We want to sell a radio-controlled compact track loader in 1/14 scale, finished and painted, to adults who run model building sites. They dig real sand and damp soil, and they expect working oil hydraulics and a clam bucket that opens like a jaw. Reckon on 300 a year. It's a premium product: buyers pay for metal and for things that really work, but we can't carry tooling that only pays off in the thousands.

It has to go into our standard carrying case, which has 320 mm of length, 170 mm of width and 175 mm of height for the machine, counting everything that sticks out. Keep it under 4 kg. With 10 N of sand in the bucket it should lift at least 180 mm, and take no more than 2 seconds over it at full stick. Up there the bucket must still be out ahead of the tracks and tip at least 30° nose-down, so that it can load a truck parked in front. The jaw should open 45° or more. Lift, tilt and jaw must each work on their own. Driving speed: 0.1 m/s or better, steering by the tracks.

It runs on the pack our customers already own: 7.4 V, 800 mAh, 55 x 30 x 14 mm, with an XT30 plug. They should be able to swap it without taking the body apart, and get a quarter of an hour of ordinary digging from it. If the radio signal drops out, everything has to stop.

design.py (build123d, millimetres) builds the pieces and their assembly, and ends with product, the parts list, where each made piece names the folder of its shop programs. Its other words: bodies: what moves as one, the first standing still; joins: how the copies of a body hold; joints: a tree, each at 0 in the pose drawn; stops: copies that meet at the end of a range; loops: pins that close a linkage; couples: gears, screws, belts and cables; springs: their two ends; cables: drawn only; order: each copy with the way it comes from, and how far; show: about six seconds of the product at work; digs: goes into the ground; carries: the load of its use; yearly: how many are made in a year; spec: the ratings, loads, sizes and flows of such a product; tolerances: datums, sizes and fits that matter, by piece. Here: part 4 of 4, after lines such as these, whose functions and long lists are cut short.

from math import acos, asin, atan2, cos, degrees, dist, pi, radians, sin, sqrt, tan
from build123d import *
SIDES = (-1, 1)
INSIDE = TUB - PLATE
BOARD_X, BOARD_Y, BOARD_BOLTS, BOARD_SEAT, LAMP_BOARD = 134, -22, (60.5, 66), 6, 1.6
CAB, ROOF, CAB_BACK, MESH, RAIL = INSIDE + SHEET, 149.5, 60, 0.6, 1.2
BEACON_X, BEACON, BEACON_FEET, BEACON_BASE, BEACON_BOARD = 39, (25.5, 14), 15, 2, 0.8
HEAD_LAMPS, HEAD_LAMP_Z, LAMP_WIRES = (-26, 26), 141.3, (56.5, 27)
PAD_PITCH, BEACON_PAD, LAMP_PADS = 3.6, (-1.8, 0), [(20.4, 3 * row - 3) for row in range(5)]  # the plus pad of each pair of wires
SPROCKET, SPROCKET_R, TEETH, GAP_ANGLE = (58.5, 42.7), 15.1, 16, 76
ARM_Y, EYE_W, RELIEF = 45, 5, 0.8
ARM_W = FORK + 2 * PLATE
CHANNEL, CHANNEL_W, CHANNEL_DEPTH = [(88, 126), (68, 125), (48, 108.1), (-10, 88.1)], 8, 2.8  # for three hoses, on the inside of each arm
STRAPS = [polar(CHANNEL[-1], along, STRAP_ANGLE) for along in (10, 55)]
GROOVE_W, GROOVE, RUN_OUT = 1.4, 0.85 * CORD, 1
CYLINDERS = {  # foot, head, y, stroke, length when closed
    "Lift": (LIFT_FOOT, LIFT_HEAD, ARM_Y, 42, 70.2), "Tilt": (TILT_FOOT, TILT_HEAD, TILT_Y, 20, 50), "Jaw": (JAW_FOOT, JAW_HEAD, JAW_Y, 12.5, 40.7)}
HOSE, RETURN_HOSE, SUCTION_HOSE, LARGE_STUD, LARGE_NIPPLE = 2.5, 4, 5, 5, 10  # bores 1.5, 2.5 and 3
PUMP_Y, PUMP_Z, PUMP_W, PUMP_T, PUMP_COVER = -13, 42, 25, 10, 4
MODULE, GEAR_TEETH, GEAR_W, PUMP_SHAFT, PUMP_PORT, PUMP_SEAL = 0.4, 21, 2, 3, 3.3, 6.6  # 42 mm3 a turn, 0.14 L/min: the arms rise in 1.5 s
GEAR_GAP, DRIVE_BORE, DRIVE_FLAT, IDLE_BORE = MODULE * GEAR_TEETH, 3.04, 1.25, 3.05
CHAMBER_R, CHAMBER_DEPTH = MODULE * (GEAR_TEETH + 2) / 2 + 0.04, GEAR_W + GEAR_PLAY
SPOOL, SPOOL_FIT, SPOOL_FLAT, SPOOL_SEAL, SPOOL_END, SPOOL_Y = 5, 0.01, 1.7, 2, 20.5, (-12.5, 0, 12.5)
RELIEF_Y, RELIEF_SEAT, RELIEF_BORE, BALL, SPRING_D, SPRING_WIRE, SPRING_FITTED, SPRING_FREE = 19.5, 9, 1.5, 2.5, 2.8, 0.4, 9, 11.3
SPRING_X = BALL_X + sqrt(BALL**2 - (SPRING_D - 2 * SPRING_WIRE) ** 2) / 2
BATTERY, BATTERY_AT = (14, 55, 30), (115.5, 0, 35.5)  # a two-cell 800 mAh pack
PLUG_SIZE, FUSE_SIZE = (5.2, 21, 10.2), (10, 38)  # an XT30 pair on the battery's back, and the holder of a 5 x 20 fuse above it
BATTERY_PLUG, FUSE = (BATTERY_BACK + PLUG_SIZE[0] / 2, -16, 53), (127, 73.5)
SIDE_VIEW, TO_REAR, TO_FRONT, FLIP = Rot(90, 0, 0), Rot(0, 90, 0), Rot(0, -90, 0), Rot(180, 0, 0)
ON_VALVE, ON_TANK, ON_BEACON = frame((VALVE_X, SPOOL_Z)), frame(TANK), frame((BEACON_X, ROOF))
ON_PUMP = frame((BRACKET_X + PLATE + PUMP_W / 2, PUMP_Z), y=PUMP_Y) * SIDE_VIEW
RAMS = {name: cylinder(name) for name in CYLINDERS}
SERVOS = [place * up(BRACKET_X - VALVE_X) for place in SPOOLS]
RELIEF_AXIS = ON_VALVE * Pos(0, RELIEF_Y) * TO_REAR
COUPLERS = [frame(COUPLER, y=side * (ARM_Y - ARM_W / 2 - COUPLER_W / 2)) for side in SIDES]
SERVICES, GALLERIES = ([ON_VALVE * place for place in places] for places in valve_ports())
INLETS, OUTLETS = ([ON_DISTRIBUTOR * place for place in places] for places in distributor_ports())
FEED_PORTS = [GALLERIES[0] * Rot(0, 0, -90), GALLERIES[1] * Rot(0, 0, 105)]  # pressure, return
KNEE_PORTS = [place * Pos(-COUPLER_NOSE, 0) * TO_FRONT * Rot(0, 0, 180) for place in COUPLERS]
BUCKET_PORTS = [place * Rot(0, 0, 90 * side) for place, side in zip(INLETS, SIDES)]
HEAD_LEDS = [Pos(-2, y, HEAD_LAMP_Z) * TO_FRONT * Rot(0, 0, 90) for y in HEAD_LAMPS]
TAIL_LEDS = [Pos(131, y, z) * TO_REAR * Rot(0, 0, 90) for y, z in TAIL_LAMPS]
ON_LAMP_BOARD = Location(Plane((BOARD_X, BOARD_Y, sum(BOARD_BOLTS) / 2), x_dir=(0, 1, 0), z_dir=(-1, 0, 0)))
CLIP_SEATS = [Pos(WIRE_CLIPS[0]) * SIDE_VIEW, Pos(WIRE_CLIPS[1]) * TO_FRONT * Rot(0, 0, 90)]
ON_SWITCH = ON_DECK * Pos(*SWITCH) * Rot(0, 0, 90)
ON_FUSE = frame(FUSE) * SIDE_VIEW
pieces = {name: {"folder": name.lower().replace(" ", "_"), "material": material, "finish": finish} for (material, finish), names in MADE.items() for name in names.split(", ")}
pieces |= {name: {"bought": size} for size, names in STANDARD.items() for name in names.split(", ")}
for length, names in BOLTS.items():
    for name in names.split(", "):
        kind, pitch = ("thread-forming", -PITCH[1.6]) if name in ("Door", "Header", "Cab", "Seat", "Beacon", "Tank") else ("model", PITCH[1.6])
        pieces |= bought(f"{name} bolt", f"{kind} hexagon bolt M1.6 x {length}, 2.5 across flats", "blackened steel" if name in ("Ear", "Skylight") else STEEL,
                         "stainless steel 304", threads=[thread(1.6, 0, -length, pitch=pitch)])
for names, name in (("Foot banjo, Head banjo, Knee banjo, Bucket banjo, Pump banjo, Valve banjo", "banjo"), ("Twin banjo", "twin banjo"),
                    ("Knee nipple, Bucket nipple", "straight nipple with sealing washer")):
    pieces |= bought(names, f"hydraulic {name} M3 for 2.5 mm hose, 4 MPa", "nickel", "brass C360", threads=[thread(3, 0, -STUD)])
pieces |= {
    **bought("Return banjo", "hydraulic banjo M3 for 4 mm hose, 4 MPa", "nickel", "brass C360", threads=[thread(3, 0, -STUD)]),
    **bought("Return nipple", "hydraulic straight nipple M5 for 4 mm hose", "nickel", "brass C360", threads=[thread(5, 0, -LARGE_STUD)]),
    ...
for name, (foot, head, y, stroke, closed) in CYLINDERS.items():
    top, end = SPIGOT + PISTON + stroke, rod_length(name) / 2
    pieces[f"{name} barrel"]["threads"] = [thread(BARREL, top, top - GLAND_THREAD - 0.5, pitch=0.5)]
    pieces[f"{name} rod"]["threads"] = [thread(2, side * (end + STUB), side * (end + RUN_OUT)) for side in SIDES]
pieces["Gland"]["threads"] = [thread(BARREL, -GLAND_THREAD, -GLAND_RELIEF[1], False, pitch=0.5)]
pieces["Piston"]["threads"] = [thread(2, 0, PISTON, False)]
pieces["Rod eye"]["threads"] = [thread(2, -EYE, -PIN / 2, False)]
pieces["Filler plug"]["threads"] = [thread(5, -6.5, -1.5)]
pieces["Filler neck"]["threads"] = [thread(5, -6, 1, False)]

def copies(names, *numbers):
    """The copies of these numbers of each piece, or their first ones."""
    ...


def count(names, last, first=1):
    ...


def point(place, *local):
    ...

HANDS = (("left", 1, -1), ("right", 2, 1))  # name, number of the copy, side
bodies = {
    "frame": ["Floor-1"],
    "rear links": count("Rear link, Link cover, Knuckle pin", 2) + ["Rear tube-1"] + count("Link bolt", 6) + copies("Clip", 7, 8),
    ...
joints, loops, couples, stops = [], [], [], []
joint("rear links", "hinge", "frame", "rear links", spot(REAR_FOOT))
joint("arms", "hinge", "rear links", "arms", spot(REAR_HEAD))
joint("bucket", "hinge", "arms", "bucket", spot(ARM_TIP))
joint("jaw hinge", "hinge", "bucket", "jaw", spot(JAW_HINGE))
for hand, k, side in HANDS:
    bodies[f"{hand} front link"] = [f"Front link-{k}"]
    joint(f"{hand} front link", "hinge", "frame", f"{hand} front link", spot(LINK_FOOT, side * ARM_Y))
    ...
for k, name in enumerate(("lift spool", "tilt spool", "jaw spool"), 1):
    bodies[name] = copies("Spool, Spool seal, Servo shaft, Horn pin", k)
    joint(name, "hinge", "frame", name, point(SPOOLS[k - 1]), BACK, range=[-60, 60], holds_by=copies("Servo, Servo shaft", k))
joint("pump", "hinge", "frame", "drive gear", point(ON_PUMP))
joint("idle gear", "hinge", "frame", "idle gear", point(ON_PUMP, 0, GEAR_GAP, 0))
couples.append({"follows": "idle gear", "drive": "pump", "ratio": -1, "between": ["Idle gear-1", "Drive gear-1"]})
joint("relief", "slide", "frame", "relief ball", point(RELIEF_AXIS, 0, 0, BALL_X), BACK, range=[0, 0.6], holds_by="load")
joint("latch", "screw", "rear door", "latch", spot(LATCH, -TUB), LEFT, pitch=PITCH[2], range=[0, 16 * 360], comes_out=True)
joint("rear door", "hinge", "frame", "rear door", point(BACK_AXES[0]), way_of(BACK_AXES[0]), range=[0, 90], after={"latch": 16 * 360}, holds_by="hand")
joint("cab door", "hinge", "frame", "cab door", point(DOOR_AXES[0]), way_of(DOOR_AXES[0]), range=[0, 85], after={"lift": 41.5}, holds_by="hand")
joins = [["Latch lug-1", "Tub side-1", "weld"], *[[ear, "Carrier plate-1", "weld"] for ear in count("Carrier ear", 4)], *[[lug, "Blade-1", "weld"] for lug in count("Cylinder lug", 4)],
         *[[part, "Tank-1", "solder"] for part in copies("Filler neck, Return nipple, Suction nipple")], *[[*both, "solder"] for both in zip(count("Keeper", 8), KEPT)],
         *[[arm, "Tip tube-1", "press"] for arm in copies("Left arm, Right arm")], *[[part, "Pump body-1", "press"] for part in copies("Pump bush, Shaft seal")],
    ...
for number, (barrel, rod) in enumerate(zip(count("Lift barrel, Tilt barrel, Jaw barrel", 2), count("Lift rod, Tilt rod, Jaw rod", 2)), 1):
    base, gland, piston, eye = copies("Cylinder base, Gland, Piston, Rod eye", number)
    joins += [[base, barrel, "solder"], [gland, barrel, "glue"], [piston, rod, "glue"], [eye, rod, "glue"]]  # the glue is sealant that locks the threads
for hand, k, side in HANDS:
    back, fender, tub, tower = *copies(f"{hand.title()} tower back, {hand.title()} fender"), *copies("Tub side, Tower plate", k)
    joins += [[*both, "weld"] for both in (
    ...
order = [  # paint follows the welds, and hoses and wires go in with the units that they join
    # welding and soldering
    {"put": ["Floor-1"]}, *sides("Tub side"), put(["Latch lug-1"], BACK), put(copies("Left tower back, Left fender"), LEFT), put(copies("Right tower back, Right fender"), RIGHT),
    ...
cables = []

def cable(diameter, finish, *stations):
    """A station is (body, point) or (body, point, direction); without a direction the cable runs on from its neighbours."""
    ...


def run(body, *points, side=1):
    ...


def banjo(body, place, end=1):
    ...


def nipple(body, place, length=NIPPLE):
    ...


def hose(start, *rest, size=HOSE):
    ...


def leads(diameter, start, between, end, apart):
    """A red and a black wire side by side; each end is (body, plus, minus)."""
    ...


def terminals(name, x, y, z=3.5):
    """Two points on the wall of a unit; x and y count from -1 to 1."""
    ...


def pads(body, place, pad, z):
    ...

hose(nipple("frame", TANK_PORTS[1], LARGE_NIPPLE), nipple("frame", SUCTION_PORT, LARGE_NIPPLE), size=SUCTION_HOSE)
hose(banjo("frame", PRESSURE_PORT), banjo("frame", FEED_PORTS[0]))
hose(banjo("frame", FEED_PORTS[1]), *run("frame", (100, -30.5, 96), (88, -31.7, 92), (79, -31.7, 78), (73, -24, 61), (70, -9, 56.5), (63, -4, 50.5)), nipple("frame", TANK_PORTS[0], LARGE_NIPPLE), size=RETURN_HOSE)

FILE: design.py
for hand, k, side in HANDS:
    ports = {(name, port): banjo(f"{hand} {name.lower()} barrel", RAMS[name][f"{port} port"][k - 1]) for name in CYLINDERS for port in ("foot", "head")}
    feeds = [banjo("frame", place, side) for place in SERVICES[:4]] + [banjo("frame", SERVICES[3 + k])]
    routes = {  # from each feed to the window in the tub
        "left": [[(89, 18, 91), (94, 29, 89), (102.5, 31, 83)], [(89, 17, 68), (92, 26, 63)], [(86, 7, 94), (88, 24, 96), (103, 28.5, 91), (104.5, 28.5, 77.5)], [(86, 7, 66), (88, 18, 61), (99, 23.5, 69)],
                 [(120, -6, 93), (120, 21, 90), (118.5, 27, 76), (110, 29.5, 69.5)]],
        "right": [[(119, -4, 95), (118, 22, 95), (104, 30, 86)], [(117.5, -7, 69), (117.5, 22, 68.8), (110, 29, 68.5), (103, 31, 64)], [(119, 7, 88), (120, 24, 87), (114.5, 30, 84), (107.5, 29, 74.5)],
                  [(118.5, 7, 72), (119, 24, 75), (113.5, 30, 76.5)], [(117, 18, 70.5), (108.5, 26.5, 70.5)]]}[hand]
    outside = [[(100.5, 37, 77), (95, 43, 70)], [(101, 35, 63), (99, 44, 66), (90, 45, 76)]]
    for feed, route, rest, port in zip(feeds, routes, outside, ("foot", "head")):
        hose(feed, *run("frame", *route, *rest, side=side), ports["Lift", port])
    knee = [[*run("arms", (-30, 36, 79), (-38, 27, 82), side=side), ports["Tilt", "foot"]],
            [*run("arms", (-30, 38, 76), (-39, 30, 65), side=side), ports["Tilt", "head"]], [nipple("arms", COUPLERS[k - 1] * TO_REAR)]]
    for lane, feed, route, rest in zip((0, -HOSE, HOSE), feeds[2:], routes[2:], knee):  # three hoses arch by the rear link and run down the channel in the arm
        bow = (104 + lane, 36, 71 - lane), (105 + lane, 51, 76 - lane / 2), (100 + lane, 45, 92)  # slack in the tower, drawn out as the arms rise
        hose(feed, *run("frame", *route, *bow, side=side), *run("rear links", (96.5 + lane, 38.6, 104), (96 + lane, 35.3, 115), (89 + lane / 2, 35.3, 125.5 + lane), side=side),
             *run("arms", *[(x, ARM_Y - ARM_W / 2 + CHANNEL_DEPTH / 2, z + lane) for x, z in ((70, 124.5), (58, 116.5), *STRAPS[::-1])], (-18, 38.5, 85.3 + lane), side=side), *rest)
    hose(banjo("arms", KNEE_PORTS[k - 1]), *run("arms", (-58.5, 39, 62), (-65, 51, 29), (-63.5, 41, 14), side=side),  # it loops by the carrier's pivot, so tilting doesn't pull it
         *run("bucket", (-71, 29, 28), (-73, 21, 32 + 5 * k), side=side), banjo("bucket", BUCKET_PORTS[k - 1]))
    hose(nipple("bucket", OUTLETS[2 * k - 2]), *run("bucket", (-75, 36, 47), (-70, 56, 41), side=side), ports["Jaw", "foot"])
    hose(nipple("bucket", OUTLETS[2 * k - 1]), *run("bucket", (-75, 38, 54), side=side), *run(f"{hand} jaw barrel", (-68, 57, 59), side=side), ports["Jaw", "head"])

ACROSS, UPRIGHT = (0, 1, 0), (0, 0, 1)
switch_out, switch_in = (point(ON_SWITCH, side * 3.5, 0, -17) for side in SIDES)  # soldered and sleeved
plug_in, plug_out = (("frame", *[point(Pos(BATTERY_PLUG), 0, side * PLUG_SIZE[1] / 2, z) for z in (7.6, 2.6)]) for side in SIDES)
leads(2, ("frame", *[point(Pos(BATTERY_AT), 2, -BATTERY[1] / 2, z) for z in (24, 20)]), run("frame", (121, -31, 57.5), (125.5, -30.5, 58)), plug_in, UPRIGHT)
cable(2, "red plastic", ("frame", plug_out[1]), *run("frame", (127, -2, 63), (128, -14, 65), (127, -24, 68), point(ON_FUSE, 0, 0, FUSE_SIZE[1] / 2)))
cable(2, "red plastic", *run("frame", point(ON_FUSE, 0, 0, -FUSE_SIZE[1] / 2), (126.5, 23, 79), (123.5, 16, 93), (118, 16, 97.5), (110, 17, 96.8), (95, 22, 96.5), switch_in))
for lane, (body, positive, negative) in zip((0, -2.2), (terminals("Track controller", 1, 0.5), terminals("Pump controller", 0.3, 1))):
    cable(2, "red plastic", ("frame", switch_out), *run("frame", (78, 22 + lane, 95), (72, 25 + lane, 84), (64, 24 + lane, 64), (56, 17 + 3 * lane, 61)), (body, positive))
    cable(2, "black plastic", ("frame", plug_out[2]), *run("frame", (125.5, 2, 56), (125, 24, 61), (119, 31.5, 63 + lane), (104, 31.5 + lane, 56), (100, 31.5 + lane, 32), (92, 16 + lane, 26),
          (84, 10 + lane, 31), (77, 10 + lane, 31.5), (70, 6 + lane, 45), (65, 7 + lane, 57), (58, 13 + 2 * lane, 59)), (body, negative))
for hand, k, side in HANDS:
    motor = "frame", *[(SPROCKET[0] - 61, side * (INSIDE - 11) + y, SPROCKET[1]) for y in (-4, 4)]
    leads(1, terminals("Track controller", -1, side * 0.5), run("frame", (0, 10 + 10 * side, 59), (-4.3, side * 21, 52)), motor, ACROSS)
    cable(1.2, "grey plastic", terminals("Receiver", 0.3 * side - 0.3, 1)[:2], terminals("Track controller", 0.3 * side - 0.3, -1)[:2])  # a three-core servo lead for each track
cable(1.2, "grey plastic", terminals("Receiver", 1, -0.3)[:2], terminals("Pump controller", -1, -0.7)[:2])
for phase in (-1, 0, 1):
    cable(1.8, "black plastic", terminals("Pump controller", 1, 0.6 + phase / 7, 3)[:2], *run("frame", (67, 2 * phase, 56), (74.5, 10 + 2 * phase, 42), (76, 19 + 2 * phase, 32), (81, 19 + 2 * phase, 31)),
          ("frame", point(ON_PUMP, -8.5, -8.5, -PUMP_T - 22 - 2 * phase)))
for k, servo in enumerate(SERVOS):
    cable(1.2, "grey plastic", terminals("Receiver", 1, 0.25 * k - 0.1, 6.5)[:2], *run("frame", (42, 2.5 * k - 18, 64.5), (56, SPOOL_Y[k] - 3, 65.5)), ("frame", point(servo, 14, 0, -16.5)))
cable(1.2, "grey plastic", terminals("Receiver", -1, 0.5)[:2], *run("frame", (1.5, -10, 56), (1, -8.5, 40), (-4, -9.5, 31)), terminals("Sound unit", -1, 0.5)[:2])
over_hinge = [*run("frame", (96, 31.7, 55), point(CLIP_SEATS[0], 0, 0, 2.3), (126, 28.5, 55)),  # a loop hangs between the clamps, for the open door
              *run("rear door", (127.5, 23, 45), (133, 23, 45), (134, 22.5, 55.5), point(CLIP_SEATS[1], 0, 0, 2.3), (130, 8, 58))]
supply, *lamps = (pads("rear door", ON_LAMP_BOARD, pad, LAMP_BOARD) for pad in LAMP_PADS)
leads(0.6, terminals("Sound unit", 0, 1), [*run("frame", (24, 0, 25), (60, 2, 30), (73, 6, 52), (76, 29, 56)), *over_hinge], supply, UPRIGHT)
up_the_cab = run("frame", (*LAMP_WIRES, 78), (*LAMP_WIRES, 100), (*LAMP_WIRES, 138), (48, 28, 145.5))
into_cab = [*over_hinge[::-1], *run("frame", (79, 31.7, 60), (61, 29, 68)), *up_the_cab]
cable(1, "grey plastic", terminals("Receiver", 1, 0.7, 7)[:2], *run("frame", (42, -3, 65), (54, 18, 66)), *up_the_cab[:2], ("frame", (56.5, 25.5, 130)))  # the aerial
leads(0.6, terminals("Sound unit", 0.5, 1), [*run("frame", (34, 3, 27), (56, 8, 36), (66, 9, 56), (61, 23, 63)), *up_the_cab, *run("frame", (BEACON_X, 3, ROOF - 3.5))],
      pads("frame", ON_BEACON, BEACON_PAD, BEACON_BASE), ACROSS)
for lamp, body, place in zip(lamps, ["frame"] * 2 + ["rear door"] * 2, HEAD_LEDS + TAIL_LEDS):
    y = place.position.Y
    between = [*into_cab, *run("frame", (30, y, 146), (8, y, 143))] if body == "frame" else run("rear door", (130, 0.8 * y, 65), (130, y, 74), (124, y, 80))
    leads(0.6, lamp, between, (body, *[point(place, side * 1.25, 0, -4) for side in SIDES]), ACROSS)

product = {
    "name": "Radio-controlled hydraulic track loader, 1/14 scale",
    "yearly": 300,
    "pieces": pieces, "bodies": bodies, "joins": joins, "joints": joints, "loops": loops, "couples": couples, "stops": stops, "order": order, "cables": cables,
    "digs": copies("Jaw floor, Blade") + count("Tooth", 8),
    "carries": [{"on": ["Jaw floor-1"], "newtons": 10}],
    "spec": {"size": [286, 148, None], "grams": 3500, "volts": 7.4, "watts": 40,
             "work": [{"drive": "tilt", "by": "fluid", "out": "bucket", "travel": 120}, {"drive": "jaw", "by": "fluid", "out": "jaw hinge", "travel": 55}],
             "flows": [{"of": "hydraulic oil", "bar": 24, "in": point(FEED_PORTS[0], 0, 0, -3), "out": point(port, 0, 0, -2.5),
                        "open": {"jaw spool": turn}, "shut": {"jaw spool": 0}, "bore": 0.8} for port, turn in zip(SERVICES[4:], (-60, 60))],
             "loads": [{"in": name, "bar": 24} for name in copies("Lift barrel, Tilt barrel, Jaw barrel, Valve block, Pump body, Distributor")]},
    "tolerances": {  # the play round the gears is the pump's only seal between pressure and suction
        "Pump body": {"datums": [[0, -PUMP_SEAL - GROOVE_W, 0], [PUMP_SHAFT / 2, GEAR_GAP, -PUMP_T / 2]],
                      "features": [{"at": [0, -PUMP_PORT, -CHAMBER_DEPTH], "place": 0.012},
                                   *[{"at": [0, y, -GEAR_W / 2], "size": "H8"} for y in (-CHAMBER_R, GEAR_GAP + CHAMBER_R)]]},
        **{gear: {"datums": [[0, PUMP_PORT, 0]], "features": [{"at": [0, PUMP_PORT, GEAR_W], "place": 0.005, "ra": 0.4}]} for gear in ("Drive gear", "Idle gear")}},
    "springs": [{"copy": "Relief spring-1", "from": ["relief ball", point(RELIEF_AXIS, 0, 0, SPRING_X)], "to": ["frame", point(RELIEF_AXIS, 0, 0, SPRING_X + SPRING_FITTED)]}],
    "show": [{"light": True, "move": {"left drive": -360, "right drive": -360}, "seconds": 1.1}, {"move": {"tilt": -2.5}, "seconds": 0.4},
             {"move": {"lift": 41.5, "tilt": 7}, "seconds": 1.8}, {"move": {"jaw": -11, "tilt": 17}, "seconds": 1}, {"move": {"jaw": 0, "tilt": 9}, "seconds": 0.7},
             {"move": {"lift": 0, "tilt": 0}, "seconds": 1.4}],
}
